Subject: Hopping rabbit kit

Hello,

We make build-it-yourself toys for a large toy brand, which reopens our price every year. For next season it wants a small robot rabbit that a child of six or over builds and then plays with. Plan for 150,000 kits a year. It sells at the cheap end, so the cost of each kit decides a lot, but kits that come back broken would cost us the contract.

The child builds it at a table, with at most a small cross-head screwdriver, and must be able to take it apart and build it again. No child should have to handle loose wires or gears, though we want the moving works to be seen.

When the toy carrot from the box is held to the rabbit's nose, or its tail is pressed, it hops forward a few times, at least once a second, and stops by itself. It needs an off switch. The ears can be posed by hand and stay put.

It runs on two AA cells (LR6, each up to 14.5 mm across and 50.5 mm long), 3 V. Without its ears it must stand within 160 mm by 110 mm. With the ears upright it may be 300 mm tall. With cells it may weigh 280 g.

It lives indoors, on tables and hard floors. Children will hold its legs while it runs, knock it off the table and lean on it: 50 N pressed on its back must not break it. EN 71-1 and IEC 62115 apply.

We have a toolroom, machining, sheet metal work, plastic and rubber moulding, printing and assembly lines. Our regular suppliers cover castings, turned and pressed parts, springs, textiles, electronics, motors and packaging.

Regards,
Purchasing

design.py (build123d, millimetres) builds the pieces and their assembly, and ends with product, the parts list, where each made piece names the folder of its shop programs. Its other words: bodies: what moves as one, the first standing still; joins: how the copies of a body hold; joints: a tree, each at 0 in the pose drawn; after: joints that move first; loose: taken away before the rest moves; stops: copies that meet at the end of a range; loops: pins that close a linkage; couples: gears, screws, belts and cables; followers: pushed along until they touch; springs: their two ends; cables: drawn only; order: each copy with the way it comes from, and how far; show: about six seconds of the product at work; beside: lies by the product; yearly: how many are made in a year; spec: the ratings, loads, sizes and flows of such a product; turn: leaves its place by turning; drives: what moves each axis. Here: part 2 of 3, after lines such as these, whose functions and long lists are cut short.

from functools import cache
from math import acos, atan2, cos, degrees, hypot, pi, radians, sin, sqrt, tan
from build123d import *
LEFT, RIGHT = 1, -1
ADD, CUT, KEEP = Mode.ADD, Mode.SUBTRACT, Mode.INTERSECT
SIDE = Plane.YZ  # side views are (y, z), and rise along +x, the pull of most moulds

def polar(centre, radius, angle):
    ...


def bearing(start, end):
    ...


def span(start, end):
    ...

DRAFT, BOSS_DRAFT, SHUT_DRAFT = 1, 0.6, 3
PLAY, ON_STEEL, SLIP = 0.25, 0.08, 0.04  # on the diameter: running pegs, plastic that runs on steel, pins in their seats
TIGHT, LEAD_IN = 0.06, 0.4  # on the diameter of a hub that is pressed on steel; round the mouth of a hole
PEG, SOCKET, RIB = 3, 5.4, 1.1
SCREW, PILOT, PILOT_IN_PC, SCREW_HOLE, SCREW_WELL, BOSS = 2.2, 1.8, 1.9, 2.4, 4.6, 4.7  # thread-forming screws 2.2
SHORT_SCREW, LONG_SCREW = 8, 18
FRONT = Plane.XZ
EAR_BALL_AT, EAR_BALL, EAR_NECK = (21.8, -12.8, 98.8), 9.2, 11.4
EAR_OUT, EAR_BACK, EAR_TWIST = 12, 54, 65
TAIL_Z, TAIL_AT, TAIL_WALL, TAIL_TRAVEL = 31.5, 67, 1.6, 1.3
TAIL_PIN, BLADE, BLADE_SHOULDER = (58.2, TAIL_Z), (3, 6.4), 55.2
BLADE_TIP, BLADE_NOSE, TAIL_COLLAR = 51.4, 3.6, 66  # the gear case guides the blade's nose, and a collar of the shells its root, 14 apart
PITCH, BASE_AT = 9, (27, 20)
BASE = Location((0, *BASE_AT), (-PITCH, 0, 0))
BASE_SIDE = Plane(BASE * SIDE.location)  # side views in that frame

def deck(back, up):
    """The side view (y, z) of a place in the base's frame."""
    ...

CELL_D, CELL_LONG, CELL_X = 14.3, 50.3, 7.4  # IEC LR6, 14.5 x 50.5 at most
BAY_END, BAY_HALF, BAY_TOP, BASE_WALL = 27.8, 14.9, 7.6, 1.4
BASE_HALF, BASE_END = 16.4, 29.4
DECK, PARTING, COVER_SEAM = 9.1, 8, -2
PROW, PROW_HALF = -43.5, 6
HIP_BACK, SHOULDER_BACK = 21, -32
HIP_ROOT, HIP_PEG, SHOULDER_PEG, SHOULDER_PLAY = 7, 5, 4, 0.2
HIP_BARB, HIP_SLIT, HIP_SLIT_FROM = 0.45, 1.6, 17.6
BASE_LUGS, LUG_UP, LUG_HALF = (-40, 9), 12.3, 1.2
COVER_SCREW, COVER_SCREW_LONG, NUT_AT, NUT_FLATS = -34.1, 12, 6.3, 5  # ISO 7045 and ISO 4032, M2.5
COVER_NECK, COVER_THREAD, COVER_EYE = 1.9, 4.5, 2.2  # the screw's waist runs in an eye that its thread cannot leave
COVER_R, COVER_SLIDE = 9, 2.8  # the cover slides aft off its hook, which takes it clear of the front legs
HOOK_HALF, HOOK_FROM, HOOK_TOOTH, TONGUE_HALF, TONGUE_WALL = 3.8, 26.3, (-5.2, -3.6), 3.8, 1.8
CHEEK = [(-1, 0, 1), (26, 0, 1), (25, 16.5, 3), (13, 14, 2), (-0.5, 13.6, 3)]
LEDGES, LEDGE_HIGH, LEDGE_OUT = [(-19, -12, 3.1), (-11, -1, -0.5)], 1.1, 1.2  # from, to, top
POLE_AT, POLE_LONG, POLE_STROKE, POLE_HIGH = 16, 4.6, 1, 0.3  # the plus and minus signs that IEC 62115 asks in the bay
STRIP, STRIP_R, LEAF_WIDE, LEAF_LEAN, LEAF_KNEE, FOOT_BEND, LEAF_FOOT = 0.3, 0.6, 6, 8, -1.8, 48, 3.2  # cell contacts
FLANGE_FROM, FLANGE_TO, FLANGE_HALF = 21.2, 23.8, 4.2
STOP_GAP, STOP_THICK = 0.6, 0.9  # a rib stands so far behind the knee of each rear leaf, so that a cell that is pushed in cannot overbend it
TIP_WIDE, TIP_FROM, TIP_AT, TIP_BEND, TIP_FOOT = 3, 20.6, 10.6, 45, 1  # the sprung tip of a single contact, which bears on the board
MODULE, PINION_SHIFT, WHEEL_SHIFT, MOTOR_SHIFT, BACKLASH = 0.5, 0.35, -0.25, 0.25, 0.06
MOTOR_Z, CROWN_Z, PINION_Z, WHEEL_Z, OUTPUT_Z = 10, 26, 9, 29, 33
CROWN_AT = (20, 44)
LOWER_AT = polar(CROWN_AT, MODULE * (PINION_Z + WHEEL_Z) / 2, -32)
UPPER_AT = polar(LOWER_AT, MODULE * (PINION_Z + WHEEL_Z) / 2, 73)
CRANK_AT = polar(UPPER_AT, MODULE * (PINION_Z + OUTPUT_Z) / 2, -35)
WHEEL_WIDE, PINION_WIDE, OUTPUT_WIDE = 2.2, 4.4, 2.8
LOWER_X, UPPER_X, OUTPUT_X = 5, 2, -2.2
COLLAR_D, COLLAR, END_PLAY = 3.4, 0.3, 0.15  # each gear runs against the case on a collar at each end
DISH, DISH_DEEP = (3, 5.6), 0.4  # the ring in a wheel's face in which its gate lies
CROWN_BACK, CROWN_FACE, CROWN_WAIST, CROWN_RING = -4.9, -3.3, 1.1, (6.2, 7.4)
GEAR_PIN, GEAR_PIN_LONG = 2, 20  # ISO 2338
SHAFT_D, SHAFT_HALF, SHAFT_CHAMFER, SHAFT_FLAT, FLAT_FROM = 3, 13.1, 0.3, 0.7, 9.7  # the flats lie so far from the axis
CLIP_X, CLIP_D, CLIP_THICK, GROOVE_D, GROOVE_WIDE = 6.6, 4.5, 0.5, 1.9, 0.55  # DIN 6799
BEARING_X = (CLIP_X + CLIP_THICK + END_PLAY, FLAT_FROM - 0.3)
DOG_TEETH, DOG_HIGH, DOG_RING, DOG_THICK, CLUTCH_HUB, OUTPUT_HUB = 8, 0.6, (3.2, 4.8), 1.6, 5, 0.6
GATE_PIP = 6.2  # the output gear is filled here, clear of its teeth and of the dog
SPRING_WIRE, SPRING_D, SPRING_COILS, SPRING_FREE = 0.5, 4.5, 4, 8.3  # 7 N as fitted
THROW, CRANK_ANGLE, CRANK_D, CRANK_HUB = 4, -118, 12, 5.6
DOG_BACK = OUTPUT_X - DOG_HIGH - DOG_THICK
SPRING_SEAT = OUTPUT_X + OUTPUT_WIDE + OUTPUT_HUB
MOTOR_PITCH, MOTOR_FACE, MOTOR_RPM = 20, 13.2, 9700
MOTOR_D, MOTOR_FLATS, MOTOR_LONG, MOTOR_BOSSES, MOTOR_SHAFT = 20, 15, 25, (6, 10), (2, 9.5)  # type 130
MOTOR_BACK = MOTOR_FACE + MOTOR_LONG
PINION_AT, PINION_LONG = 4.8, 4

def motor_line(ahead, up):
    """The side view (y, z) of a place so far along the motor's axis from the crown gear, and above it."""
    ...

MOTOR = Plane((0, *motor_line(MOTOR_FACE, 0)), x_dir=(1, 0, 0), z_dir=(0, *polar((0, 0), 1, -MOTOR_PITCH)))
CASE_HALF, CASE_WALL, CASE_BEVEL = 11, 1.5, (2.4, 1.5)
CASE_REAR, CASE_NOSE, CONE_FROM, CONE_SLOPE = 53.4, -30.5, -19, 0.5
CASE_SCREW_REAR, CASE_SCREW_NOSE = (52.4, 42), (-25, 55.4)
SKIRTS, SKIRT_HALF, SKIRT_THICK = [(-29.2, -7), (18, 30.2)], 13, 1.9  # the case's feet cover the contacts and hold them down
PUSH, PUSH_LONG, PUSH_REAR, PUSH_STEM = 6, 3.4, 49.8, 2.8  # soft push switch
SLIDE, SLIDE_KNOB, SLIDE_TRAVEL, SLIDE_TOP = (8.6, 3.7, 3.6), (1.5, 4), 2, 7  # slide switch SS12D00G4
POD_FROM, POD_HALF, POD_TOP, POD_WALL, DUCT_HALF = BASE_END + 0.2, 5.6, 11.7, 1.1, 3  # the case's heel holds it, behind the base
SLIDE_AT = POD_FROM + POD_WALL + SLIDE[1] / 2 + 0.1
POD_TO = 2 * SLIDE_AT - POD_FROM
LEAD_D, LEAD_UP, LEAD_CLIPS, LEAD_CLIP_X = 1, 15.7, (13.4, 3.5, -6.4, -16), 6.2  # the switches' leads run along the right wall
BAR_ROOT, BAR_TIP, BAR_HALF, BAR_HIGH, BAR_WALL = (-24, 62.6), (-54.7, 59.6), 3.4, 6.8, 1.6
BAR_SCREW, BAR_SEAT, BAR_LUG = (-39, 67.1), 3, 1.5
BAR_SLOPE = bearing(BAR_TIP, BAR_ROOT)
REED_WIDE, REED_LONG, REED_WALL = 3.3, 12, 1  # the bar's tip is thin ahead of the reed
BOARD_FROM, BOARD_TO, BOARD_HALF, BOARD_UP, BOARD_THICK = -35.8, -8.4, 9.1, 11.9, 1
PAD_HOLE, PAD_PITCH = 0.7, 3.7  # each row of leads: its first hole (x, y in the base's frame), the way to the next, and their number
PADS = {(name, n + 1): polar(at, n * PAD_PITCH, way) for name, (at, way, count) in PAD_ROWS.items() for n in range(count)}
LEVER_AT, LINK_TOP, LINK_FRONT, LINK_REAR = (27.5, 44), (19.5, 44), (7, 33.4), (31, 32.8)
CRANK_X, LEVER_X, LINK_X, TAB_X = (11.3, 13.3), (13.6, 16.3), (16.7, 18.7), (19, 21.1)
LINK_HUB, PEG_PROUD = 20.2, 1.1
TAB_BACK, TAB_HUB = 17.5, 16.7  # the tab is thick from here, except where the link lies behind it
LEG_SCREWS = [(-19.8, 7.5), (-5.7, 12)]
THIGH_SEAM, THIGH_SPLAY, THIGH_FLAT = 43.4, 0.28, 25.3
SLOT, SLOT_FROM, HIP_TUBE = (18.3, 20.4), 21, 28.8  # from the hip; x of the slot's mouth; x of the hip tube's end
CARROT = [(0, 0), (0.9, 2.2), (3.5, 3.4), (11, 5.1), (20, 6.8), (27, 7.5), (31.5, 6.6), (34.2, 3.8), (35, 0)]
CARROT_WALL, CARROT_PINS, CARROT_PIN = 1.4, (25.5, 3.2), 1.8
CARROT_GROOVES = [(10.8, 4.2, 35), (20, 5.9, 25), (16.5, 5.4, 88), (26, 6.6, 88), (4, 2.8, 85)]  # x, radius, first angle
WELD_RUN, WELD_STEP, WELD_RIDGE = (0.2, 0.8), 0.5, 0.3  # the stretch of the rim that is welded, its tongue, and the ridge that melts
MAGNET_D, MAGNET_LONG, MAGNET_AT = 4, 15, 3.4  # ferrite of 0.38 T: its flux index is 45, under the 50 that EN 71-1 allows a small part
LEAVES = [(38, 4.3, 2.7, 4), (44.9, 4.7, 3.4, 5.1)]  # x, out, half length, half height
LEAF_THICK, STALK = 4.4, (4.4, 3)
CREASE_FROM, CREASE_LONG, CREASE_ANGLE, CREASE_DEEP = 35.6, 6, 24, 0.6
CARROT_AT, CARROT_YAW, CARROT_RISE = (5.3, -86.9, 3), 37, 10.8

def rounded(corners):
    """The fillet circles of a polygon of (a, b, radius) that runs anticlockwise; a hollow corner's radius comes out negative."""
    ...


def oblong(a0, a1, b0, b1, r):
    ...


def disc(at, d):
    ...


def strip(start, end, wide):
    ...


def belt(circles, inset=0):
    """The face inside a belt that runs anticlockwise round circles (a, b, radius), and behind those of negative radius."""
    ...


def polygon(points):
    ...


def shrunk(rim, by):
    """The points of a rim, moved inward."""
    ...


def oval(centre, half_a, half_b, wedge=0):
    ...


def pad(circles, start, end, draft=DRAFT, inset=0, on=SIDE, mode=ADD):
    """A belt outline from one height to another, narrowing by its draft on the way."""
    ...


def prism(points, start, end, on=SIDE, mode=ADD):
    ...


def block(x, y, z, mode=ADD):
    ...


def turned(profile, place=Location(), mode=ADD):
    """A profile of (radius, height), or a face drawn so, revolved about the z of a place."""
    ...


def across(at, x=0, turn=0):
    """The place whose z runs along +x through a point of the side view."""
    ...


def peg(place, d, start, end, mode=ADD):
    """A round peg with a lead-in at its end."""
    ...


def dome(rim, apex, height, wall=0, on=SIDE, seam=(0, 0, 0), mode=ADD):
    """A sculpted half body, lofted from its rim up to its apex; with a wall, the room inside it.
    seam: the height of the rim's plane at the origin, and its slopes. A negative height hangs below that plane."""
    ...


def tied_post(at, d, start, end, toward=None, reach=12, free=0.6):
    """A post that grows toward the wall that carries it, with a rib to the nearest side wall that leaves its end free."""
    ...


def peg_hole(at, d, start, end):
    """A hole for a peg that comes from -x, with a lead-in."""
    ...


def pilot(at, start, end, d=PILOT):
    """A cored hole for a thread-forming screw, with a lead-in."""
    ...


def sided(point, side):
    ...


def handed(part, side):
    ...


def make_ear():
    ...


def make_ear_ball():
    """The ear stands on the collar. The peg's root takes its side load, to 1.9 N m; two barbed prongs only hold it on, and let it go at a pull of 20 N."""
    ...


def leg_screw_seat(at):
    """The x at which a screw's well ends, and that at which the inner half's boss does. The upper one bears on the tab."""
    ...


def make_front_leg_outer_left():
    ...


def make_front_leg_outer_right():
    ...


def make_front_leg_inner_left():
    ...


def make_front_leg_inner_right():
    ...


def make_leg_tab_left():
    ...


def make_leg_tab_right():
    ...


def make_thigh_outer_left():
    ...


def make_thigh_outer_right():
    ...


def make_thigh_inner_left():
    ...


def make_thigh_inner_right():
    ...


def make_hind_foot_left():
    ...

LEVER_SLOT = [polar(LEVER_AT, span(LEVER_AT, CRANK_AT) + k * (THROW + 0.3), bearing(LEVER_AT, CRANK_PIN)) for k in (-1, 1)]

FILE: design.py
def lever(side):
    near, far = LEVER_SLOT
    with BuildPart() as arm:
        pad([(*LINK_TOP, 2.8), (*far, 3.1), (*LEVER_AT, 3.9)], *LEVER_X)
        peg(across(LINK_TOP), PEG, LEVER_X[1], LINK_HUB + PEG_PROUD)
        peg_hole(LEVER_AT, PEG + PLAY, *LEVER_X)
        pad(strip(near, far, PEG + PLAY), *LEVER_X, 0, mode=CUT)
        pad(strip(near, far, PEG + PLAY), LEVER_X[0] + LEAD_IN, LEVER_X[0], -45, mode=CUT)
        pad(strip(*(polar(LEVER_AT, r, bearing(LEVER_AT, LINK_TOP)) for r in (3.3, 5)), 1.2), LEVER_X[1], LEVER_X[1] - 0.8, mode=CUT)
    return handed(arm.part, side)


def make_lever_left():
    return lever(LEFT)


def make_lever_right():
    return lever(RIGHT)


def link(side):
    y, z = LINK_TOP
    outline = [(*LINK_FRONT, 3.5), (y - 0.5, z - 13, -6), (*LINK_REAR, 3.5), (y + 9.3, z + 0.3, -4.6), (y, z, 4.2)]
    with BuildPart() as vee:
        pad(outline, *LINK_X)
        pad(rounded([(*polar(LINK_TOP, 4.3, 60 * k), 0.6) for k in range(6)]), LINK_X[1], LINK_HUB, 10)
        peg(across(LINK_FRONT), PEG, LINK_X[1], TAB_X[1] + PEG_PROUD)
        peg(across(LINK_REAR), PEG, LINK_X[1], SLOT_FROM + 5.5)
        peg_hole(LINK_TOP, PEG + PLAY, LINK_X[0], LINK_HUB)
    return handed(vee.part, side)


def make_link_left():
    return link(LEFT)


def make_link_right():
    return link(RIGHT)


# ---- Base, battery cover and contacts, in the base's frame

def both_sides(right_half):
    """A plan that is symmetric about x = 0, from the corners on +x in the order front to rear."""
    return right_half + [(-x, y, r) for x, y, r in reversed(right_half)]


BASE_PLAN = rounded(both_sides([(PROW_HALF, PROW, 4), (BASE_HALF, -30, 6), (BASE_HALF, BASE_END, 3.6)]))
PROW_ROOM = rounded(both_sides([(PROW_HALF - 0.9, PROW + 1.7, 2.5), (BASE_HALF - 2.1, -BAY_END - 1.9, 0.6)]))
BAY = oblong(-BAY_HALF, BAY_HALF, -BAY_END, BAY_END, 2)
CONTACT_PLACES = [(x, way) for x in (CELL_X, -CELL_X) for way in (1, -1)]


def hexagon(centre, flats):
    return [polar(centre, flats / sqrt(3), 60 * k) for k in range(6)]


def cover_section(inset=0):
    return [(-CELL_X, 0, COVER_R - inset), (CELL_X, 0, COVER_R - inset)]


def contact_windows(grown=0, top=DECK, mode=ADD):
    windows = []
    for x, way in CONTACT_PLACES:
        ends = sorted((way * (BAY_END - 3.4), way * (BAY_END - 0.05)))
        windows.append(pad(oblong(x - LEAF_WIDE / 2 - 0.15, x + LEAF_WIDE / 2 + 0.15, *ends, 0.2), BAY_TOP, top, 0, -grown, Plane.XY, mode))
    return windows


def leaf_stops(foot, head, top=BAY_TOP, mode=ADD):
    """A wedge on the rear wall behind each leaf, whose face runs from one y at the cover's seam to another at its top."""
    def plan(x, y, z):
        half, root = STOP_THICK / 2 + (z - COVER_SEAM) * tan(radians(SHUT_DRAFT)), BAY_END + BASE_WALL / 2
        return Plane.XY.offset(z) * polygon([(x - half, y), (x + half, y), (x + half, root), (x - half, root)])

    return [loft([plan(x, foot, COVER_SEAM), plan(x, head, top)], ruled=True, mode=mode) for x in (CELL_X, -CELL_X)]


def hook_throat(reach=BASE_END + 1, mode=ADD):
    return pad(oblong(-HOOK_HALF - 0.5, HOOK_HALF + 0.5, HOOK_TOOTH[1], COVER_SEAM, 0.1), -BAY_END + 0.1, -reach, 0, on=FRONT, mode=mode)


def ledge_run(start, end, top, mode=ADD):
    """The room above a ledge on each flank, down which the steel that forms its top reaches."""
    foot = BASE_HALF - (PARTING - top) * tan(radians(DRAFT)) - 0.03

    def plan(side, z):
        wall, past = foot - (z - top) * tan(radians(BOSS_DRAFT)), 0.55 + (z - top) * tan(radians(SHUT_DRAFT))
        return Plane.XY.offset(z) * belt(oblong(*sorted((side * wall, side * (BASE_HALF + LEDGE_OUT + past))), start - past, end + past, 0.05))

    return [loft([plan(side, top), plan(side, DECK)], ruled=True, mode=mode) for side in (LEFT, RIGHT)]


def make_base():
    flat = Plane.XY
    with BuildPart() as bulkhead:  # the bay's front wall below the cover's seam
        pad(BASE_PLAN, PARTING, -COVER_R, on=flat)
        pad(cover_section(), BAY_END - 2, BASE_END + 1, 0, on=FRONT, mode=KEEP)
        pad(oblong(-20, 20, -BASE_END - 0.2, -BAY_END - 0.15, 0.5), COVER_SEAM + 1, -COVER_R, on=flat, mode=KEEP)
        pad(oblong(-TONGUE_HALF - 0.2, TONGUE_HALF + 0.2, -32, -24, 0.5), COVER_SEAM, -COVER_R - 1, -DRAFT, on=flat, mode=CUT)
    with BuildPart() as cheeks:
        for side in (LEFT, RIGHT):
            wall = sorted((side * (BASE_HALF - 0.05), side * (BASE_HALF - 1.75)))
            pad(oblong(*wall, CHEEK[0][0] + 0.3, CHEEK[1][0] - 0.5, 0.6), DECK, 17, on=flat)
        pad(rounded(CHEEK), -20, 20, 0, mode=KEEP)
        # A notch in the right cheek lets the driver reach the case's screw in the rear lug
        pad([(BASE_LUGS[1], LUG_UP, SCREW_WELL / 2 + 0.4), (BASE_LUGS[1], LUG_UP + 6, SCREW_WELL / 2 + 0.7)], -20, 0, 0, mode=CUT)
    with BuildPart() as base:
        pad(BASE_PLAN, PARTING, DECK, on=flat)
        pad(BASE_PLAN, PARTING, COVER_SEAM, on=flat)
        prism([(-30, COVER_SEAM), (COVER_SCREW - 3.4, COVER_SEAM), (PROW, 4), (PROW, -5), (-30, -5)], -20, 20, mode=CUT)
        for start, end, top in LEDGES:
            pad(oblong(-BASE_HALF - LEDGE_OUT, BASE_HALF + LEDGE_OUT, start, end, 0.5), top, top - LEDGE_HIGH, on=flat)
            ledge_run(start, end, top, CUT)
        add(bulkhead.part)
        add(cheeks.part)
        pad(BAY, BAY_TOP, -COVER_R - 1, -BOSS_DRAFT, 0.1, flat, CUT)
        pad(PROW_ROOM, BAY_TOP, COVER_SEAM, -BOSS_DRAFT, on=flat, mode=CUT)
        # Signs over the cells: plus is at the left front and the right rear
        for x, way in CONTACT_PLACES:
            for angle in (0, 90) if x * way < 0 else (0,):
                ends = [polar((x, way * POLE_AT), k * (POLE_LONG - POLE_STROKE) / 2, angle) for k in (-1, 1)]
                pad(strip(*ends, POLE_STROKE), BAY_TOP, BAY_TOP - POLE_HIGH, 0, on=flat)
        # Boss of the cover's screw, with the nut trapped under the gear case. Undone, the screw slides aft under the nut, whichever way up the toy lies
        turned([(0, COVER_SEAM), (2.6, COVER_SEAM), (2.7, NUT_AT - 1.4), (4.2, NUT_AT - 1.3), (4.25, BAY_TOP), (0, BAY_TOP)], Pos(0, COVER_SCREW))
        prism(hexagon((0, COVER_SCREW), NUT_FLATS + 0.2), NUT_AT, DECK, on=flat, mode=CUT)
        pad(strip((0, COVER_SCREW), (0, COVER_SCREW + COVER_SLIDE + 0.4), 2.7), NUT_AT + 0.2, COVER_SEAM, -DRAFT, on=flat, mode=CUT)
        # Windows, seats and stops of the contacts
        contact_windows(mode=CUT)
        seat = (DECK - STRIP, DECK)
        for x, way in CONTACT_PLACES:
            block((x - LEAF_WIDE / 2 - 0.15, x + LEAF_WIDE / 2 + 0.15), (way * FLANGE_FROM, way * (BAY_END - 3)), seat, CUT)
        for x, half, way in ((CELL_X, FLANGE_HALF, -1), (-CELL_X, FLANGE_HALF, -1), (0, CELL_X + FLANGE_HALF, 1)):
            block((x - half - 0.1, x + half + 0.1), (way * (FLANGE_FROM - 0.1), way * (FLANGE_TO + 0.1)), seat, CUT)
        for x in (CELL_X, -CELL_X):
            block((x - TIP_WIDE / 2 - 0.2, x + TIP_WIDE / 2 + 0.2), (-FLANGE_FROM, 2 - TIP_FROM), seat, CUT)
        leaf_stops(CELL_LONG / 2 + STRIP + STOP_GAP, BAY_END - 0.2)
        # Hook for the cover's rear wall
        pad(oblong(-HOOK_HALF - 0.15, HOOK_HALF + 0.15, HOOK_FROM - 0.1, BASE_END - 0.15, 0.3), BAY_TOP, HOOK_TOOTH[0], BOSS_DRAFT + 0.3, on=flat)
        hook_throat(mode=CUT)
        for y in BASE_LUGS:
            with BuildPart():
                pad(oblong(-LUG_HALF, LUG_HALF, y - 2.45, y + 2.45, 0.3), DECK, LUG_UP + 3, BOSS_DRAFT, on=flat)
                pad(strip((y, 0), (y, LUG_UP), 4.82), -3, 3, 0, mode=KEEP)
                pad(disc((y, LUG_UP), SCREW_HOLE), -3, 3, 0, mode=CUT)
        for side in (LEFT, RIGHT):
            out = lambda y: Plane((0, y, PARTING), x_dir=(0, 1, 0), z_dir=(side, 0, 0))
            root, r, catch, seat = HIP_ROOT / 2, HIP_PEG / 2, HIP_TUBE + 0.05, THIGH_FLAT - 0.25
            turned([(0, BASE_HALF - 1), (root, BASE_HALF - 1), (root, seat - 0.1), (r + 0.3, seat), (r, seat + 0.4), (r, catch + 0.3), (0, catch + 0.3)],
                   out(HIP_BACK).location)
            for way in (1, -1):  # each barb is the peg's own section moved aside, so that the closed prongs pass the bore; its ramp lets a pulled leg go
                barb = [(0, catch), (r - HIP_BARB - 0.05, catch), (r - 0.05, catch + 0.4), (r - 0.05, catch + 0.7), (r - 0.8, catch + 2), (0, catch + 2)]
                turned(barb, out(HIP_BACK + way * (HIP_BARB + 0.05)).location)
            for way in (1, -1):
                slit = strip((side * (HIP_SLIT_FROM + HIP_SLIT / 2), HIP_BACK), (side * (catch + 3), HIP_BACK), HIP_SLIT)
                pad(slit, PARTING, PARTING + 4 * way, -DRAFT, on=flat, mode=CUT)
            shoulder = TAB_HUB - 0.2
            pad(strip((SHOULDER_BACK - 0.9, PARTING), (SHOULDER_BACK + 0.9, PARTING), SHOULDER_PEG + 0.1), side * 12.6, side * shoulder, 0)
            peg(out(SHOULDER_BACK).location, SHOULDER_PEG, shoulder - 1, TAB_X[1] + PEG_PROUD + 0.3)
    return base.part


def cover_body(wall=0, front=BAY_END - 0.2):
    """The belly under the cells, open at the front; with a wall, the room in it."""
    rear = BASE_END - 0.1 - wall
    with BuildPart() as belly:
        pad(cover_section(wall), -BASE_END - 1, front, 0, on=FRONT)
        side = rounded([(-40, 2, 1), (-40, wall - COVER_R - 0.2, 1), (rear - 0.2, wall - COVER_R - 0.2, 3 - wall), (rear + 0.05, 2, 0.5)])
        pad(side, -20, 20, 0, mode=KEEP)
        pad(oblong(wall - BASE_HALF - 0.3, BASE_HALF + 0.3 - wall, -40, rear + 0.4, 4.6 - wall), COVER_SEAM, -COVER_R - 1, on=Plane.XY, mode=KEEP)
    return belly.part


def cover_window(reach=BASE_END + 1, mode=ADD):
    low, high = HOOK_TOOTH
    return pad(oblong(-HOOK_HALF - 0.2, HOOK_HALF + 0.2, low - 0.2, high + 0.1, 0.2), -BAY_END + 0.3, -reach, 0, on=FRONT, mode=mode)


RISER = -CELL_LONG / 2 - COVER_SLIDE - 0.5  # the inner face of the step from the cover's floor up to its tongue


def make_battery_cover():
    under, outer = COVER_SEAM - BASE_WALL, RISER - TONGUE_WALL
    with BuildPart() as tongue:
        step = [(COVER_SCREW - 4, COVER_SEAM, 0.1), (COVER_SCREW - 4, under, 0.1), (outer - 0.1, under, 0.2), (outer, 0.05 - COVER_R, 2), (-24, 0.05 - COVER_R, 0.1),
                (-24, TONGUE_WALL - COVER_R, 0.1), (RISER + 0.1, TONGUE_WALL - COVER_R, 0.4), (RISER, COVER_SEAM, 0.1)]
        pad(rounded(step), -5, 5, 0)
        pad(strip((0, COVER_SCREW + 0.6), (0, -18), 2 * TONGUE_HALF), COVER_SEAM, -COVER_R, on=Plane.XY, mode=KEEP)
    with BuildPart() as cover:
        add(cover_body())
        add(cover_body(BASE_WALL, BAY_END), mode=CUT)
        add(tongue.part)
        cover_window(mode=CUT)
        pad(disc((0, COVER_SCREW), COVER_EYE), COVER_SEAM, under, 0, on=Plane.XY, mode=CUT)
    return cover.part


def leaf_path():
    """The inner face of a contact in the side view: the centres of its two bends, and the length between them."""
    lean = radians(LEAF_LEAN)
    knee = (CELL_LONG / 2 + STRIP + STRIP_R, LEAF_KNEE)
    top = DECK - STRIP - STRIP_R
    offset = 2 * STRIP_R + STRIP
    long = (top - LEAF_KNEE - offset * sin(lean)) / cos(lean)
    return (knee[0] + long * sin(lean) - offset * cos(lean), top), knee, long


def tip_path():
    """The same for the tip of a single contact, with the angle at which it rises."""
    root, knee, offset = (TIP_FROM, DECK + STRIP_R), (TIP_AT, BOARD_UP - STRIP - STRIP_R), 2 * STRIP_R + STRIP
    long = sqrt(span(root, knee) ** 2 - offset**2)
    return root, knee, long, bearing((knee[0], root[1]), (root[0], knee[1])) + degrees(atan2(offset, long))


def bent_strip(x, wide, start, bend, knee, angles, foot):
    """A strip that starts level at that y, turns clockwise round one centre and back round another. angles: of its three straights, from the first centre."""
    first, middle, last = angles
    with BuildSketch(SIDE.offset(x - wide / 2)) as section:
        with BuildLine():
            ends = []
            for r, q in ((STRIP_R, STRIP_R + STRIP), (STRIP_R + STRIP, STRIP_R)):
                level, heel = polar(bend, r, first), polar(knee, q, last + 180)
                ends.append(((start, level[1]), polar(heel, foot, last - 90)))
                Line(ends[-1][0], level)
                ThreePointArc(*(polar(bend, r, a) for a in (first, (first + middle) / 2, middle)))
                Line(polar(bend, r, middle), polar(knee, q, middle + 180))
                ThreePointArc(*(polar(knee, q, a + 180) for a in (middle, (middle + last) / 2, last)))
                Line(heel, ends[-1][1])
            for edge in zip(*ends):
                Line(*edge)
        make_face()
    return section.sketch


def contact(leaves, tip=False):
    """A leaf hangs from the deck, and bears on the shortest LR6 cell with 2 N and on the longest with 4. A tip bears on the board with 1.5 N."""
    half = max(leaves) + FLANGE_HALF
    leaf = lambda x: bent_strip(x, LEAF_WIDE, FLANGE_TO, *leaf_path()[:2], (90, -LEAF_LEAN, FOOT_BEND - LEAF_LEAN), LEAF_FOOT)
    root, knee, _, rise = tip_path()
    with BuildPart() as part:
        block((-half, half), (FLANGE_FROM, FLANGE_TO), (DECK - STRIP, DECK))
        for x in leaves:
            extrude(leaf(x), LEAF_WIDE, dir=(1, 0, 0))
        if tip:
            extrude(bent_strip(0, TIP_WIDE, FLANGE_FROM, root, knee, (-90, -90 - rise, TIP_BEND - 90 - rise), TIP_FOOT), TIP_WIDE, dir=(1, 0, 0))
    return part.part


def make_cell_contact():
    return contact([0], tip=True)


def make_bridge_contact():
    return contact([-CELL_X, CELL_X])


# ---- Gear case and nose bar

def case_outline():
    tall = MOTOR_D / 2 + 0.4 + CASE_WALL
    around = lambda at, teeth: (*at, MODULE * (teeth / 2 + 1 + WHEEL_SHIFT) + 0.5 + CASE_WALL)
    floor = DECK + 0.05
    corners = rounded([(*motor_line(4, tall), 3.2), (*motor_line(MOTOR_BACK + 3.5, tall), 5), (CASE_NOSE, 68.5, 3.2), (CASE_NOSE, 54.5, 3.2),
                       (*motor_line(MOTOR_BACK + 4, -tall), 3.2), (*deck(PROW - 0.5, floor), 3.2), (*deck((CASE_REAR - BASE_AT[0] - 1.4) / cos(radians(PITCH)), floor), 3.2),
                       (CASE_REAR, 37.5, 3.2)])
    return corners[1:-1] + [(CASE_REAR - 3.2, 34.6, 3.2), around(CRANK_AT, OUTPUT_Z), around(UPPER_AT, WHEEL_Z), (*motor_line(4.5, tall + 6), -6)]


def case_body(wall=0):
    """A half of the case, with its bevel and its tapering nose; with a wall, the room in it."""
    top, (deep, wide) = CASE_HALF - wall, CASE_BEVEL
    knee = CASE_HALF - deep - 0.4 * wall
    lean = knee * tan(radians(DRAFT))
    with BuildPart() as body:
        levels = [(0, wall), (knee, wall + lean), (top, wall + lean + wide * (top - knee) / deep)]
        loft([SIDE.offset(x) * belt(case_outline(), inset) for x, inset in levels], ruled=True)
        x = CASE_HALF - wall * hypot(1, CONE_SLOPE)
        prism([(x + 4 * CONE_SLOPE, CONE_FROM + 4), (x - 15 * CONE_SLOPE, CONE_FROM - 15), (20, CONE_FROM - 15)], 30, 80, on=Plane.XY, mode=CUT)
    return body.part


def bar_outline(longer=0):
    root, tip, end = BAR_HIGH / 2 + 0.6, BAR_HIGH / 2, polar(BAR_TIP, -longer, BAR_SLOPE)
    corners = [(end, -tip, 1.9), (BAR_ROOT, -root, 1.9), (BAR_ROOT, root, 1.9), (end, tip, 1.9)]
    return rounded([(*polar(at, up, BAR_SLOPE + 90), r) for at, up, r in corners])


def case_screws():
    """Each screw's place, the x at which its two bosses end, and the x of its head's seat."""
    lugs = [(deck(y, LUG_UP), LUG_HALF, CASE_HALF) for y in BASE_LUGS]
    return lugs + [(CASE_SCREW_REAR, 0, CASE_HALF), (CASE_SCREW_NOSE, BAR_LUG, CASE_HALF - 1)]


def case_notches(grown=0, mode=ADD):
    """Ways at the seam for the nose bar, the tail's blade, the base's lugs and the tips of the contacts."""
    nose = BLADE_NOSE / 2 + 0.15
    ways = [pad(bar_outline(), 0, BAR_HALF + 0.1 + grown, SHUT_DRAFT, -0.22 - grown, mode=mode),
            pad(oblong(BLADE_TIP - 0.3, CASE_REAR + 1, TAIL_Z - nose, TAIL_Z + nose, 0.3), 0, BLADE[0] / 2 + grown, SHUT_DRAFT, -grown, mode=mode),
            pad(oblong(-TIP_FROM, TIP_FOOT + 0.9 - TIP_AT, DECK - 1.5, BOARD_UP + 0.6, 0.3), 0, CELL_X + TIP_WIDE / 2 + 0.15 + grown, SHUT_DRAFT, -0.3 - grown, BASE_SIDE, mode)]
    for y in BASE_LUGS:
        ways.append(pad(strip(deck(y, DECK - 2), deck(y, LUG_UP), 5.2), 0, LUG_HALF + grown, SHUT_DRAFT, -grown, mode=mode))
    return ways


def pod_rooms(grown=0, mode=ADD):
    """The power switch's pocket, the slot for its knob, and the duct that takes its leads along the deck and up into the case."""
    long, wide, high = SLIDE
    front, rear, floor = POD_FROM + POD_WALL, POD_TO - POD_WALL, SLIDE_TOP - high - 0.1
    duct = [(21, DECK - 1, 0.3), (front + 0.3, DECK - 1, 0.3), (front + 0.3, SLIDE_TOP - 1, 0.3), (rear - 0.2, SLIDE_TOP - 1, 0.3),
            (rear - 0.2, POD_TOP - POD_WALL, 0.3), (21, POD_TOP - POD_WALL, 0.3)]
    rooms = [(oblong(front, rear, floor, SLIDE_TOP + 0.1, 0.1), long / 2 + 0.05, BOSS_DRAFT), (rounded(duct), DUCT_HALF, DRAFT),
             (oblong(SLIDE_AT - 1.1, SLIDE_AT + 1.1, floor - 2, floor + 1, 0.3), (SLIDE_KNOB[0] + SLIDE_TRAVEL) / 2 + 0.3, SHUT_DRAFT),
             (oblong(19, 23.1, DECK - 1.4, 12.2, 0.7), DUCT_HALF + 2, SHUT_DRAFT)]
    return [pad(outline, 0, half + grown, draft, -grown, BASE_SIDE, mode) for outline, half, draft in rooms]


def gear_seats(side):
    """Each gear pin's place, the x of its thrust face, and the neighbour whose wheel leaves room there for only half a boss."""
    room = COLLAR + END_PLAY
    if side == LEFT:
        return [(CROWN_AT, LOWER_X + WHEEL_WIDE + room, None), (LOWER_AT, LOWER_X + WHEEL_WIDE + room, None), (UPPER_AT, UPPER_X + WHEEL_WIDE + room, LOWER_AT)]
    return [(CROWN_AT, room - CROWN_BACK, None), (LOWER_AT, PINION_WIDE + room - LOWER_X, CROWN_AT), (UPPER_AT, PINION_WIDE + room - UPPER_X, None)]

def case_half(side):
    """The works are laid into the right half, which has the clips for the leads. The left half has the pilot holes."""
    inside = CASE_HALF - CASE_WALL
    wall, journal = inside + 0.5, LOWER_X + WHEEL_WIDE + COLLAR + END_PLAY
    along_motor = lambda t0, s0, t1, s1: strip(motor_line(t0, s0), motor_line(t1, s1), RIB)
    with BuildPart() as ribs:
        for t, d, low in ((MOTOR_FACE - 0.8, MOTOR_BOSSES[0], -5), (MOTOR_BACK + 0.8, MOTOR_BOSSES[1], -6)):
            with BuildPart():
                pad(along_motor(t, low, t, 14), 0, wall, -BOSS_DRAFT)
                pad(disc((0, 0), d + 0.1), -30, 5, 0, on=MOTOR, mode=CUT)
        for s in (-3.5, 3.5):
            pad(along_motor(MOTOR_FACE + 3, s, MOTOR_BACK - 3, s), MOTOR_FLATS / 2 + 0.05, wall, -DRAFT)
        for at, start, neighbour in gear_seats(side):
            with BuildPart():
                tied_post(at, BOSS, start, wall)
                if neighbour:
                    pad(disc(neighbour, 2 * span(at, neighbour) - 0.4), start, journal, BOSS_DRAFT, mode=CUT)
        tied_post(CRANK_AT, SHAFT_D + 2.8, BEARING_X[0], wall)
        tied_post(CRANK_AT, CRANK_HUB + 3, BEARING_X[1] - 1.3, wall)
        with BuildPart():  # the board's slot
            low, high = BOARD_UP - 0.1, BOARD_UP + BOARD_THICK + 0.05
            pad(oblong(BOARD_FROM - 1.3, BOARD_TO + 1.3, DECK, high + 1.2, 0.5), BOARD_HALF - 1.1, wall, -DRAFT, on=BASE_SIDE)
            pad(oblong(BOARD_FROM - 0.1, BOARD_TO + 0.1, low, high, 0.1), 0, BOARD_HALF + 0.1, 0, on=BASE_SIDE, mode=CUT)
        front, top, bottom = PUSH_REAR - PUSH_LONG - 0.05, TAIL_Z + PUSH / 2 + 0.08, TAIL_Z - PUSH / 2 - 0.08
        with BuildPart():  # the tail switch's pocket, whose front wall takes the push; the terminals lie aside, out of the output gear's plane
            pad(strip((front - RIB / 2, 26), (front - RIB / 2, TAIL_Z + 0.2), RIB), 0, wall, -BOSS_DRAFT)
            pad(oblong(front - 0.8, front + 1, 26, bottom, 0.2), 0, wall, -BOSS_DRAFT)
            pad(oblong(PUSH_REAR - 1.4, CASE_REAR - 0.8, top - 0.6, top + RIB, 0.3), 0, wall, -BOSS_DRAFT)
            pad(strip((PUSH_REAR - 0.6, TAIL_Z), (CASE_REAR - 1, TAIL_Z), RIB), BLADE[0] / 2 + 0.6, wall, -BOSS_DRAFT)
            pad(oblong(front + 0.05, PUSH_REAR + 0.05, bottom + 0.05, top, 0.05), 0, PUSH / 2 + 0.05, 0, mode=CUT)
        for y in LEAD_CLIPS if side == RIGHT else ():
            for way in (1, -1):
                z = LEAD_UP + way * (LEAD_D + RIB + 0.08) / 2
                pad(strip((y - 0.4, z), (y + 0.4, z), RIB), LEAD_CLIP_X, wall, -BOSS_DRAFT, on=BASE_SIDE)
        for at, start, seat in case_screws():
            tied_post(at, BOSS, start, seat)
    pod_floor = SLIDE_TOP - SLIDE[2] - 0.1 - POD_WALL
    pod = [(22, DECK + 0.3, 0.3), (POD_FROM, DECK + 0.3, 0.1), (POD_FROM, pod_floor, 1), (POD_TO, pod_floor, 1), (POD_TO, POD_TOP, 1.4), (22, POD_TOP, 0.3)]
    with BuildPart() as case:
        add(case_body())
        for at, start, seat in case_screws():
            pad(disc(at, BOSS + 0.4), 0, seat, BOSS_DRAFT)
        for at, _, _ in gear_seats(side):
            pad(disc(at, BOSS + 0.5), inside, CASE_HALF + 0.7, SHUT_DRAFT)
        for ends in SKIRTS:
            pad(oblong(*ends, DECK, DECK + SKIRT_THICK, 0.5), 0, SKIRT_HALF, BOSS_DRAFT, on=BASE_SIDE)
        pad(rounded(pod), 0, POD_HALF, BOSS_DRAFT, on=BASE_SIDE)
        add(case_body(CASE_WALL).cut(ribs.part), mode=CUT)
        pad(disc(LEVER_AT, 5.6), inside + 0.2, LEVER_X[0] - 0.3, SHUT_DRAFT)
        peg(across(LEVER_AT), PEG, CASE_HALF, LEVER_X[1] + PEG_PROUD)
        case_notches(mode=CUT)
        pod_rooms(mode=CUT)
        for at, start, _ in gear_seats(side):
            r, floor = (GEAR_PIN + SLIP) / 2, GEAR_PIN_LONG / 2 + 0.15
            turned([(0, start), (r + 0.3, start), (r + 0.1, start + 0.25), (r, journal + 0.4), (r, floor), (0, floor)], across(at), CUT)
        r, (start, end) = (SHAFT_D + ON_STEEL) / 2, BEARING_X
        turned([(0, start), (r + 0.3, start), (r, start + 0.3), (r, end), (CRANK_HUB / 2 + 0.3, end), (CRANK_HUB / 2 + 0.35, CASE_HALF), (0, CASE_HALF)], across(CRANK_AT), CUT)
        for at, start, seat in case_screws():
            if side == LEFT:
                pilot(at, start, seat - 1.4, PILOT_IN_PC)
            else:
                pad(disc(at, SCREW_HOLE), 0, seat, -BOSS_DRAFT, mode=CUT)
    return handed(case.part, side)


def make_gear_case_left():
    return case_half(LEFT)


def make_gear_case_right():
    return case_half(RIGHT)


def bar_channel(wall=BAR_WALL, reach=0, mode=ADD):
    """The room for the reed switch, and the way out for its leads."""
    mouth = strip(polar(BAR_ROOT, -4, BAR_SLOPE), polar(BAR_ROOT, reach, BAR_SLOPE), BAR_HIGH - 2 * wall - 0.4)
    return [pad(bar_outline(BAR_WALL - REED_WALL), 0, BAR_HALF - wall, inset=wall, mode=mode), pad(mouth, 0, BAR_HALF - wall - 0.3, SHUT_DRAFT, mode=mode)]


def nose_bar(side):
    with BuildPart() as bar:
        pad(bar_outline(), 0, BAR_HALF)
        pad(strip(BAR_SCREW, (BAR_SCREW[0], BAR_SCREW[1] - 2.5), 5.6), 0, 5.6 if side == LEFT else BAR_SEAT)
        pad(strip(CASE_SCREW_NOSE, (CASE_SCREW_NOSE[0] - 2, BAR_ROOT[1] - 3), 4.8), 0, BAR_LUG)
        bar_channel(mode=CUT)
        stop = polar(BAR_TIP, REED_WALL + REED_LONG + 0.8, BAR_SLOPE)
        pad(strip(*(polar(stop, up, BAR_SLOPE + 90) for up in (-2.2, 2.2)), RIB), 1, BAR_HALF - 0.5, 0)
        pad(disc(CASE_SCREW_NOSE, SCREW_HOLE), 0, BAR_LUG, 0, mode=CUT)
        pad(disc(BAR_SCREW, PILOT if side == LEFT else SCREW_HOLE), 0, 5.6, 0, mode=CUT)
    return handed(bar.part, side)


def make_nose_bar_left():
    return nose_bar(LEFT)


def make_nose_bar_right():
    return nose_bar(RIGHT)


def make_board():
    with BuildPart() as board:
        with BuildSketch():
            with Locations((0, (BOARD_FROM + BOARD_TO) / 2)):
                Rectangle(2 * BOARD_HALF, BOARD_TO - BOARD_FROM)
            with Locations(*PADS.values()):
                Circle(PAD_HOLE / 2, mode=CUT)
        extrude(amount=BOARD_THICK)
    return board.part


# ---- Gears, clutch and cranks, each along its own z

def teeth(count, shift):
    """A wheel's face with involute teeth of 20 degrees, one of them on +x."""
    pitch = MODULE * count / 2
    base, root, tip = pitch * cos(radians(20)), pitch + MODULE * (shift - 1.25), pitch + MODULE * (shift + (0.85 if shift > 0 else 1))
    involute = lambda r: tan(acos(base / r)) - acos(base / r)
    half = lambda r: degrees((MODULE * (pi / 2 + 2 * shift * tan(radians(20))) - BACKLASH) / (2 * pitch) + involute(pitch) - involute(max(r, base)))
    low, edges = max(base, root + 0.05), []
    for k in range(count):
        at = lambda r, way, tooth=k: polar((0, 0), r, 360 * tooth / count + way * half(r))
        for way in (-1, 1):
            edges.append(Edge.make_three_point_arc(*(at(r, way) for r in (low, (low + tip) / 2, tip))))
            edges.append(Edge.make_line(at(root, way), at(low, way)))
        edges += [Edge.make_line(at(tip, -1), at(tip, 1)), Edge.make_line(at(root, 1), at(root, -1, k + 1))]
    return Face(Wire(edges))


def toothed(count, start, end):
    shift = {MOTOR_Z: MOTOR_SHIFT, PINION_Z: PINION_SHIFT}.get(count, WHEEL_SHIFT)
    return extrude(Plane.XY.offset(start) * teeth(count, shift), end - start, dir=(0, 0, 1))


def bore(d, start, end):
    """A through hole with a lead-in at each end."""
    r = d / 2
    return turned([(0, start), (r + 0.15, start), (r, start + 0.3), (r, end - 0.3), (r + 0.15, end), (0, end)], mode=CUT)


def make_motor_pinion():
    with BuildPart() as pinion:
        toothed(MOTOR_Z, 0, PINION_LONG)
        bore(MOTOR_SHAFT[0] - TIGHT, 0, PINION_LONG)
    return pinion.part


def collars(low, high):
    for face, way in ((low, -1), (high, 1)):
        pad(disc((0, 0), COLLAR_D), face, face + way * COLLAR, 0, on=Plane.XY)


def long_bore(start, waist, end):
    """A gear's running bore, drafted from both ends."""
    r = (GEAR_PIN + ON_STEEL) / 2
    turned([(0, start), (r + 0.15, start), (r + 0.04, start + 0.3), (r - 0.02, waist), (r + 0.04, end - 0.3), (r + 0.15, end), (0, end)], mode=CUT)


def make_crown_gear():
    top, datum = LOWER_X + WHEEL_WIDE, -MODULE * (MOTOR_Z / 2 + MOTOR_SHIFT)
    flanks = []
    for r, tip, root in zip(CROWN_RING, (0.15, 0.11), (0.42, 0.58)):
        flanks.append(Plane.YZ.offset(r) * polygon([(-root, CROWN_FACE), (root, CROWN_FACE), (tip, datum + 0.9 * MODULE), (-tip, datum + 0.9 * MODULE)]))
    with BuildPart() as tooth:
        loft(flanks, ruled=True)
    with BuildPart() as crown:
        turned([(0, CROWN_BACK), (CROWN_RING[1] + 0.25, CROWN_BACK), (CROWN_RING[1] + 0.2, CROWN_FACE), (3.1, CROWN_FACE), (2.98, LOWER_X - 0.7), (0, LOWER_X - 0.7)])
        with PolarLocations(0, CROWN_Z):
            add(tooth.part)
        toothed(PINION_Z, LOWER_X - 0.7, top)
        collars(CROWN_BACK, top)
        long_bore(CROWN_BACK - COLLAR, CROWN_WAIST, top + COLLAR)
    return crown.part


def make_middle_gear():
    (inner, outer), floor = DISH, WHEEL_WIDE - DISH_DEEP
    with BuildPart() as gear:
        toothed(WHEEL_Z, 0, WHEEL_WIDE)
        toothed(PINION_Z, -PINION_WIDE, 0)
        collars(-PINION_WIDE, WHEEL_WIDE)
        turned([(inner - DISH_DEEP, WHEEL_WIDE), (inner, floor), (outer, floor), (outer + DISH_DEEP, WHEEL_WIDE)], mode=CUT)
        bore(GEAR_PIN + ON_STEEL, -PINION_WIDE - COLLAR, WHEEL_WIDE + COLLAR)
    return gear.part


def clutch_teeth(face, way, turn):
    """A ring of 45 degree ramps on a face. Under the spring's 7 to 8 N they ride over their mates at about 45 mN m."""
    ends = []
    for r in DOG_RING:
        middle, ramp = r * tan(pi / DOG_TEETH / 2) - 0.03, DOG_HIGH * r / sum(DOG_RING)
        tip = face + way * (DOG_HIGH - 0.05)
        ends.append(Plane.YZ.offset(r) * polygon([(-middle - ramp, face), (middle + ramp, face), (middle - ramp, tip), (ramp - middle, tip)]))
    with BuildPart() as ramp:
        loft(ends, ruled=True)
    with PolarLocations(0, DOG_TEETH, turn):
        add(ramp.part)


def make_output_gear():
    """It turns freely on the shaft, and backs away from the dog against the spring."""
    top = OUTPUT_WIDE + OUTPUT_HUB
    with BuildPart() as gear:
        toothed(OUTPUT_Z, 0, OUTPUT_WIDE)
        pad(disc((0, 0), CLUTCH_HUB), OUTPUT_WIDE, top, BOSS_DRAFT, on=Plane.XY)
        clutch_teeth(0, -1, 0)
        pad(disc((GATE_PIP, 0), 1.6), 0, 0.05 - DOG_HIGH, on=Plane.XY)
        bore(SHAFT_D + ON_STEEL, 0, top)
    return gear.part


def make_clutch_dog():
    """It is pressed on the shaft's knurl, and its hub stands on a clip."""
    foot = -CLIP_X - DOG_BACK
    with BuildPart() as dog:
        pad(disc((0, 0), 2 * DOG_RING[1] + 0.9), 0, DOG_THICK, on=Plane.XY)
        pad(disc((0, 0), CLUTCH_HUB + 1), 0, foot, on=Plane.XY)
        clutch_teeth(DOG_THICK, 1, 180 / DOG_TEETH)
        bore(SHAFT_D - TIGHT, foot, DOG_THICK)
    return dog.part


def make_clutch_spring():
    with BuildPart() as spring:
        with BuildSketch():
            Circle(SPRING_D / 2)
            Circle(SPRING_D / 2 - SPRING_WIRE, mode=CUT)
        extrude(amount=CLIP_X - SPRING_SEAT)
    return spring.part


def make_crank_shaft():
    """It runs in the case. Two clips close the spring's force within it, and two flats in one plane put the cranks in step.
    The knurl under the dog is drawn smooth"""
    r, groove = SHAFT_D / 2, (CLIP_X + CLIP_THICK - GROOVE_WIDE, CLIP_X + CLIP_THICK)
    half = [(r, groove[0]), (GROOVE_D / 2, groove[0]), (GROOVE_D / 2, groove[1]), (r, groove[1]), (r, SHAFT_HALF - SHAFT_CHAMFER), (r - SHAFT_CHAMFER, SHAFT_HALF), (0, SHAFT_HALF)]
    with BuildPart() as shaft:
        turned([(a, -z) for a, z in reversed(half)] + half)
        for way in (1, -1):
            block((SHAFT_FLAT, r + 1), (-r, r), (way * FLAT_FROM, way * (SHAFT_HALF + 1)), CUT)
    return shaft.part


def d_section(z, grown):
    """The shaft's end, so much larger on the diameter."""
    r, flat = (SHAFT_D + grown) / 2, SHAFT_FLAT + grown / 2
    ends = [(flat, way * sqrt(r * r - flat * flat), z) for way in (1, -1)]
    return Face(Wire([Edge.make_three_point_arc(ends[0], (-r, 0, z), ends[1]), Edge.make_line(ends[1], ends[0])]))


def make_crank():
    with BuildPart() as crank:
        pad(disc((0, 0), CRANK_D), *CRANK_X, on=Plane.XY)
        peg(Location(), CRANK_HUB, CRANK_X[0], FLAT_FROM)
        peg(Pos(THROW, 0), PEG, CRANK_X[1], LEVER_X[1] + PEG_PROUD)
        loft([d_section(FLAT_FROM, 0.5), d_section(FLAT_FROM + LEAD_IN, -TIGHT), d_section(CRANK_X[1], -TIGHT)], ruled=True, mode=CUT)
    return crank.part


# ---- Carrot

def carrot_line(inset=0):
    """The carrot's outline on +y, from tip to stalk."""
    closed = CARROT + [(x, -r) for x, r in CARROT[-2:0:-1]]
    return Edge.make_spline([Vector(*p) for p in shrunk(closed, -inset)[:len(CARROT)]], [Vector(0, 1), Vector(0, -1)], scale=False)


def carrot_body(wall=0, mode=ADD):
    outline = carrot_line(wall)
    return revolve(Face(Wire([outline, Edge.make_line(outline @ 1, outline @ 0)])), Axis.X, 180, mode=mode)


def along_rim(section, side, beyond=0, mode=ADD):
    """A section of (outward from the wall's inner face, z) that runs along one rim."""
    line, (start, end) = carrot_line(CARROT_WALL), (WELD_RUN[0] - beyond, WELD_RUN[1] + beyond)
    places = [start + (end - start) * k / 12 for k in range(13)]
    frames = [(line @ t, Vector(-(line % t).Y, (line % t).X)) for t in places]
    return loft([polygon([((at + out * a).X, side * (at + out * a).Y, z) for a, z in section]) for at, out in frames], mode=mode)


def stalk_way(grown=0, mode=ADD):
    return pad(oblong(31, 38, -STALK[0] / 2 - 0.1, STALK[0] / 2 + 0.1, 0.2), 0, STALK[1] / 2 + 0.05 + grown, inset=-grown, on=Plane.XY, mode=mode)


def make_carrot_half():
    """One rim has a tongue with an energy director and the other a step, so that two like halves fit and weld."""
    x, y = CARROT_PINS
    tongue = CARROT_WALL / 2
    with BuildPart() as ribs:
        for at in (MAGNET_AT + MAGNET_LONG * 0.65, MAGNET_AT + MAGNET_LONG + 0.75, 29.8):
            pad(strip((at, -8), (at, 8), RIB), 0, 8, -BOSS_DRAFT, on=Plane.XY)
        pad(disc((x, -y), CARROT_PIN + 2.2), 0, 8, -BOSS_DRAFT, on=Plane.XY)
        pad(disc((x, -y), CARROT_PIN + 0.1), 0, 8, 0, on=Plane.XY, mode=CUT)
        pad(disc((x, y), CARROT_PIN + 0.8), 0, 8, -BOSS_DRAFT, on=Plane.XY)
    with BuildPart() as room:
        carrot_body(CARROT_WALL)
        add(ribs.part, mode=CUT)
    with BuildPart() as half:
        carrot_body()
        add(room.part, mode=CUT)
        pad(disc((0, 0), MAGNET_D + 0.15), MAGNET_AT - 0.1, MAGNET_AT + MAGNET_LONG + 0.1, 0, mode=CUT)
        stalk_way(mode=CUT)
        peg(Pos(x, y), CARROT_PIN, 0, -2.2)
        along_rim([(0.05, 0.1), (0.05, -WELD_STEP), (0.05 + WELD_RIDGE, -WELD_STEP - WELD_RIDGE), (tongue - 0.05, -WELD_STEP), (tongue - 0.05, 0.1)], 1)
        along_rim([(-0.2, -0.1), (tongue, -0.1), (tongue, WELD_STEP), (-0.2, WELD_STEP)], -1, 0.005, CUT)
        for at, r, angle in CARROT_GROOVES:
            wedge = polygon([(at, r + 0.45), (at + 0.9, r + 2), (at - 0.9, r + 2)])
            revolve(Rot(angle, 0, 0) * wedge, Axis.X, 68, mode=CUT)
    return half.part


def make_carrot_leaves():
    flat = Plane.XY
    with BuildPart() as upper:
        pad(strip((33, 0), (44, 0), STALK[0]), 0, STALK[1] / 2, on=flat)
        pad(oblong(31.05, 32.6, -3.1, 3.1, 0.5), 0, STALK[1] / 2, on=flat)
        for x, out, long, high in LEAVES:
            for way in (1, -1):
                dome(oval((x, way * out), long, high, -0.3), (x, way * out), LEAF_THICK / 2, on=flat)
        for way in (1, -1):  # creases part the first pair of leaves from the stalk
            root = (CREASE_FROM, way * 0.25)
            pad(strip(root, polar(root, CREASE_LONG, way * CREASE_ANGLE), 0.2), STALK[1] / 2 - CREASE_DEEP, LEAF_THICK / 2, -30, on=flat, mode=CUT)
    with BuildPart() as leaves:
        add(upper.part)
        mirror(about=flat)
    return leaves.part


# ---- Bought parts

def make_motor():
    with BuildPart() as motor:
        pad(disc((0, 0), MOTOR_D), -MOTOR_LONG, 0, 0, on=Plane.XY)
        block((-MOTOR_FLATS / 2, MOTOR_FLATS / 2), (-11, 11), (-MOTOR_LONG, 0), KEEP)
        pad(disc((0, 0), MOTOR_BOSSES[0]), 0, 1.6, 0, on=Plane.XY)
        pad(disc((0, 0), MOTOR_BOSSES[1]), -MOTOR_LONG - 2, -MOTOR_LONG, 0, on=Plane.XY)
        pad(disc((0, 0), MOTOR_SHAFT[0] + 0.05), -MOTOR_LONG, 1.6, 0, on=Plane.XY, mode=CUT)
        for x in (-3, 3):
            block((x - 0.75, x + 0.75), (7.5, 7.8), (-MOTOR_LONG - 2, -MOTOR_LONG))
    return motor.part


def make_motor_shaft():
    """Its end has a straight knurl under the pinion, which is drawn smooth"""
    with BuildPart() as shaft:
        peg(Location(), MOTOR_SHAFT[0], 0.1 - MOTOR_LONG, MOTOR_SHAFT[1])
    return shaft.part


def make_tail_switch():
    with BuildPart() as switch:
        Box(PUSH, PUSH_LONG, PUSH, align=(Align.CENTER, Align.MAX, Align.CENTER))
        pad(disc((0, 0), PUSH_STEM + 0.1), 0, 1 + TAIL_TRAVEL, 0, on=FRONT, mode=CUT)
        with Locations(*[(-PUSH / 2, 0.7 - PUSH_LONG, z) for z in (-2, 2)]):
            Box(1.5, 0.3, 0.8, align=(Align.MAX, Align.CENTER, Align.CENTER))
    return switch.part


def make_tail_button():
    with BuildPart() as button:
        pad(disc((0, 0), PUSH_STEM), 1, PUSH_REAR - BLADE_TIP, 0, on=FRONT)
    return button.part


def make_power_switch():
    with BuildPart() as switch:
        Box(*SLIDE, align=(Align.CENTER, Align.CENTER, Align.MAX))
        with Locations((0, 0, -SLIDE[2])):
            Box(SLIDE_KNOB[0] + SLIDE_TRAVEL, SLIDE_KNOB[0] + 0.1, 2, align=(Align.CENTER, Align.CENTER, Align.MIN), mode=CUT)
        with GridLocations(2, 1, 3, 1):
            Box(0.6, 0.4, 1.6, align=(Align.CENTER, Align.CENTER, Align.MIN))
    return switch.part


def make_power_knob():
    with BuildPart() as knob:
        with Locations((0, 0, 2 - SLIDE[2])):
            Box(SLIDE_KNOB[0], SLIDE_KNOB[0], SLIDE_KNOB[1] + 2, align=(Align.CENTER, Align.CENTER, Align.MAX))
    return knob.part


def make_reed_switch():
    with BuildPart() as reed:
        Box(REED_WIDE, REED_WIDE, REED_LONG, align=(Align.CENTER, Align.CENTER, Align.MIN))
        for y in (-0.8, 0.8):
            pad(disc((0, y), 0.5), REED_LONG, REED_LONG + 2, 0, on=Plane.XY)
    return reed.part


def make_cell():
    r = CELL_D / 2
    with BuildPart() as cell:
        turned([(0, 0), (r - 0.4, 0), (r, 0.5), (r, 48.6), (r - 0.4, 49.1), (2.55, 49.1), (2.55, CELL_LONG), (0, CELL_LONG)])
    return cell.part


def make_gear_pin():
    r = GEAR_PIN / 2
    with BuildPart() as pin:
        turned([(0, 0), (r - 0.2, 0), (r, 0.2), (r, GEAR_PIN_LONG - 0.2), (r - 0.2, GEAR_PIN_LONG), (0, GEAR_PIN_LONG)])
    return pin.part


def make_clip():
    with BuildPart() as clip:
        with BuildSketch():
            Circle(CLIP_D / 2)
            Circle(GROOVE_D / 2, mode=CUT)
            Rectangle(CLIP_D, 1.6, align=(Align.MIN, Align.CENTER), mode=CUT)
        extrude(amount=CLIP_THICK)
    return clip.part


def make_magnet():
    with BuildPart() as magnet:
        pad(disc((0, 0), MAGNET_D), 0, MAGNET_LONG, 0, on=Plane.XY)
    return magnet.part


def pan_screw(shank, head, high):
    with BuildPart() as screw:
        turned(shank + [(head / 2, 0), (head / 2, 0.55 * high), (head / 3, high), (0, high)])
        for turn in (0, 90):
            with Locations(Location((0, 0, high), (0, 0, turn))):
                Box(0.55 * head, 0.5, high, mode=CUT)
    return screw.part


def tapping_screw(long):
    return pan_screw([(0, -long), (0.2, -long), (SCREW / 2, 1.76 - long), (SCREW / 2, 0)], 4.2, 1.8)


def make_short_screw():
    return tapping_screw(SHORT_SCREW)


def make_case_screw():
    return tapping_screw(LONG_SCREW)


def make_cover_screw():
    tip, waist = -COVER_SCREW_LONG, COVER_THREAD - COVER_SCREW_LONG
    return pan_screw([(0, tip), (0.95, tip), (1.25, tip + 0.3), (1.25, waist), (COVER_NECK / 2, waist + 0.3), (COVER_NECK / 2, 0)], 5, 2.1)


def make_cover_nut():
    with BuildPart() as nut:
        prism(hexagon((0, 0), NUT_FLATS), 0, 2, on=Plane.XY)
        Hole(1.25)
    return nut.part


# ---- Places

SIDES = {"left": LEFT, "right": RIGHT}


def meshing(wheel_at, wheel_turn, count, pinion_at):
    """The turn of a pinion whose teeth stand in a wheel's gaps."""
    way = bearing(wheel_at, pinion_at)
    return way + 180 + 180 / PINION_Z + (way - wheel_turn) * count / PINION_Z


UPPER_TURN = meshing(CRANK_AT, CRANK_ANGLE, OUTPUT_Z, UPPER_AT)
LOWER_TURN = meshing(UPPER_AT, UPPER_TURN, WHEEL_Z, LOWER_AT)
CROWN_TURN = meshing(LOWER_AT, LOWER_TURN, WHEEL_Z, CROWN_AT)
PINION_TURN = 180 + 180 / MOTOR_Z + (180 - MOTOR_PITCH - CROWN_TURN) * CROWN_Z / MOTOR_Z
CRANK = across(CRANK_AT, 0, CRANK_ANGLE)
POWER = BASE * Pos(0, SLIDE_AT, SLIDE_TOP)
PUSH_AT = Pos(0, PUSH_REAR, TAIL_Z)
REED = Plane((0, *polar(BAR_TIP, REED_WALL + 0.15, BAR_SLOPE)), x_dir=(1, 0, 0), z_dir=(0, *polar((0, 0), 1, BAR_SLOPE)))
LYING = Pos(CARROT_AT) * Rot(0, 0, CARROT_YAW) * Rot(0, -CARROT_RISE, 0) * Rot(90, 0, 0)


def ear_place(side):
    return Pos(sided(EAR_BALL_AT, side)) * Rot(-EAR_BACK, 0, 0) * Rot(0, side * EAR_OUT, 0) * Rot(0, 0, side * EAR_TWIST - 90)


def screwed(at, x, way):
    """The place of a screw whose head bears at x, and whose shank points along x, one way or the other."""
    return Plane((x, *at), x_dir=(0, 1, 0), z_dir=(-way, 0, 0)).location


if __name__ == "__main__":
    ear, ear_ball, middle_gear, gear_pin, crank, clip = make_ear(), make_ear_ball(), make_middle_gear(), make_gear_pin(), make_crank(), make_clip()
    cell, cell_contact, carrot_half, short_screw, case_screw = make_cell(), make_cell_contact(), make_carrot_half(), make_short_screw(), make_case_screw()
    assembly = Compound(children=[
        make_gear_case_left(),  # Gear case left-1
        make_gear_case_right(),  # Gear case right-1
        *[screwed(at, -seat, LEFT) * case_screw for at, _, seat in case_screws()],  # Case screw
        MOTOR.location * make_motor(),  # Motor-1
        MOTOR.location * make_motor_shaft(),  # Motor shaft-1
        MOTOR.location * Location((0, 0, MOTOR_FACE - PINION_AT - PINION_LONG), (0, 0, PINION_TURN)) * make_motor_pinion(),  # Motor pinion-1
        across(CROWN_AT, 0, CROWN_TURN) * make_crown_gear(),  # Crown gear-1
        across(LOWER_AT, LOWER_X, LOWER_TURN) * middle_gear,  # Middle gear-1
        across(UPPER_AT, UPPER_X, UPPER_TURN) * middle_gear,  # Middle gear-2
        *[across(at, -GEAR_PIN_LONG / 2) * gear_pin for at in (CROWN_AT, LOWER_AT, UPPER_AT)],  # Gear pin
        CRANK * Pos(0, 0, OUTPUT_X) * make_output_gear(),  # Output gear-1
        CRANK * Pos(0, 0, DOG_BACK) * make_clutch_dog(),  # Clutch dog-1
        CRANK * Pos(0, 0, SPRING_SEAT) * make_clutch_spring(),  # Clutch spring-1
        *[CRANK * Pos(0, 0, x) * clip for x in (CLIP_X, -CLIP_X - CLIP_THICK)],  # Clip
        CRANK * make_crank_shaft(),  # Crank shaft-1
        CRANK * crank,  # Crank-1
        CRANK * Rot(180, 0, 0) * crank,  # Crank-2
        BASE * Pos(0, 0, BOARD_UP) * make_board(),  # Board-1
        PUSH_AT * make_tail_switch(),  # Tail switch-1
        PUSH_AT * make_tail_button(),  # Tail switch button-1
        make_nose_bar_left(),  # Nose bar left-1
        make_nose_bar_right(),  # Nose bar right-1
        screwed(BAR_SCREW, -BAR_SEAT, LEFT) * short_screw,  # Bar screw-1
        REED.location * make_reed_switch(),  # Reed switch-1
        BASE * make_base(),  # Base-1
        *[BASE * Location((side * CELL_X, 0, 0), (0, 0, 180)) * cell_contact for side in (LEFT, RIGHT)],  # Cell contact
        BASE * make_bridge_contact(),  # Bridge contact-1
        POWER * make_power_switch(),  # Power switch-1
        POWER * Pos(-SLIDE_TRAVEL / 2, 0) * make_power_knob(),  # Power switch knob-1
        *[BASE * Location((side * CELL_X, side * CELL_LONG / 2, 0), (side * 90, 0, 0)) * cell for side in (LEFT, RIGHT)],  # Cell
        BASE * make_battery_cover(),  # Battery cover-1
        BASE * Location((0, COVER_SCREW, COVER_SEAM - BASE_WALL), (180, 0, 0)) * make_cover_screw(),  # Cover screw-1
        BASE * Pos(0, COVER_SCREW, NUT_AT) * make_cover_nut(),  # Cover nut-1
        make_lever_left(),  # Lever left-1
        make_lever_right(),  # Lever right-1
        make_link_left(),  # Link left-1
        make_link_right(),  # Link right-1
        make_front_leg_outer_left(),  # Front leg outer left-1
        make_front_leg_inner_left(),  # Front leg inner left-1
        make_leg_tab_left(),  # Leg tab left-1
        make_front_leg_outer_right(),  # Front leg outer right-1
        make_front_leg_inner_right(),  # Front leg inner right-1
        make_leg_tab_right(),  # Leg tab right-1
        *[screwed(at, side * leg_screw_seat(at)[0], side) * short_screw for side in (LEFT, RIGHT) for at in LEG_SCREWS],  # Leg screw
        make_thigh_outer_left(),  # Thigh outer left-1
        make_thigh_inner_left(),  # Thigh inner left-1
        make_hind_foot_left(),  # Hind foot left-1
        make_thigh_outer_right(),  # Thigh outer right-1
        make_thigh_inner_right(),  # Thigh inner right-1
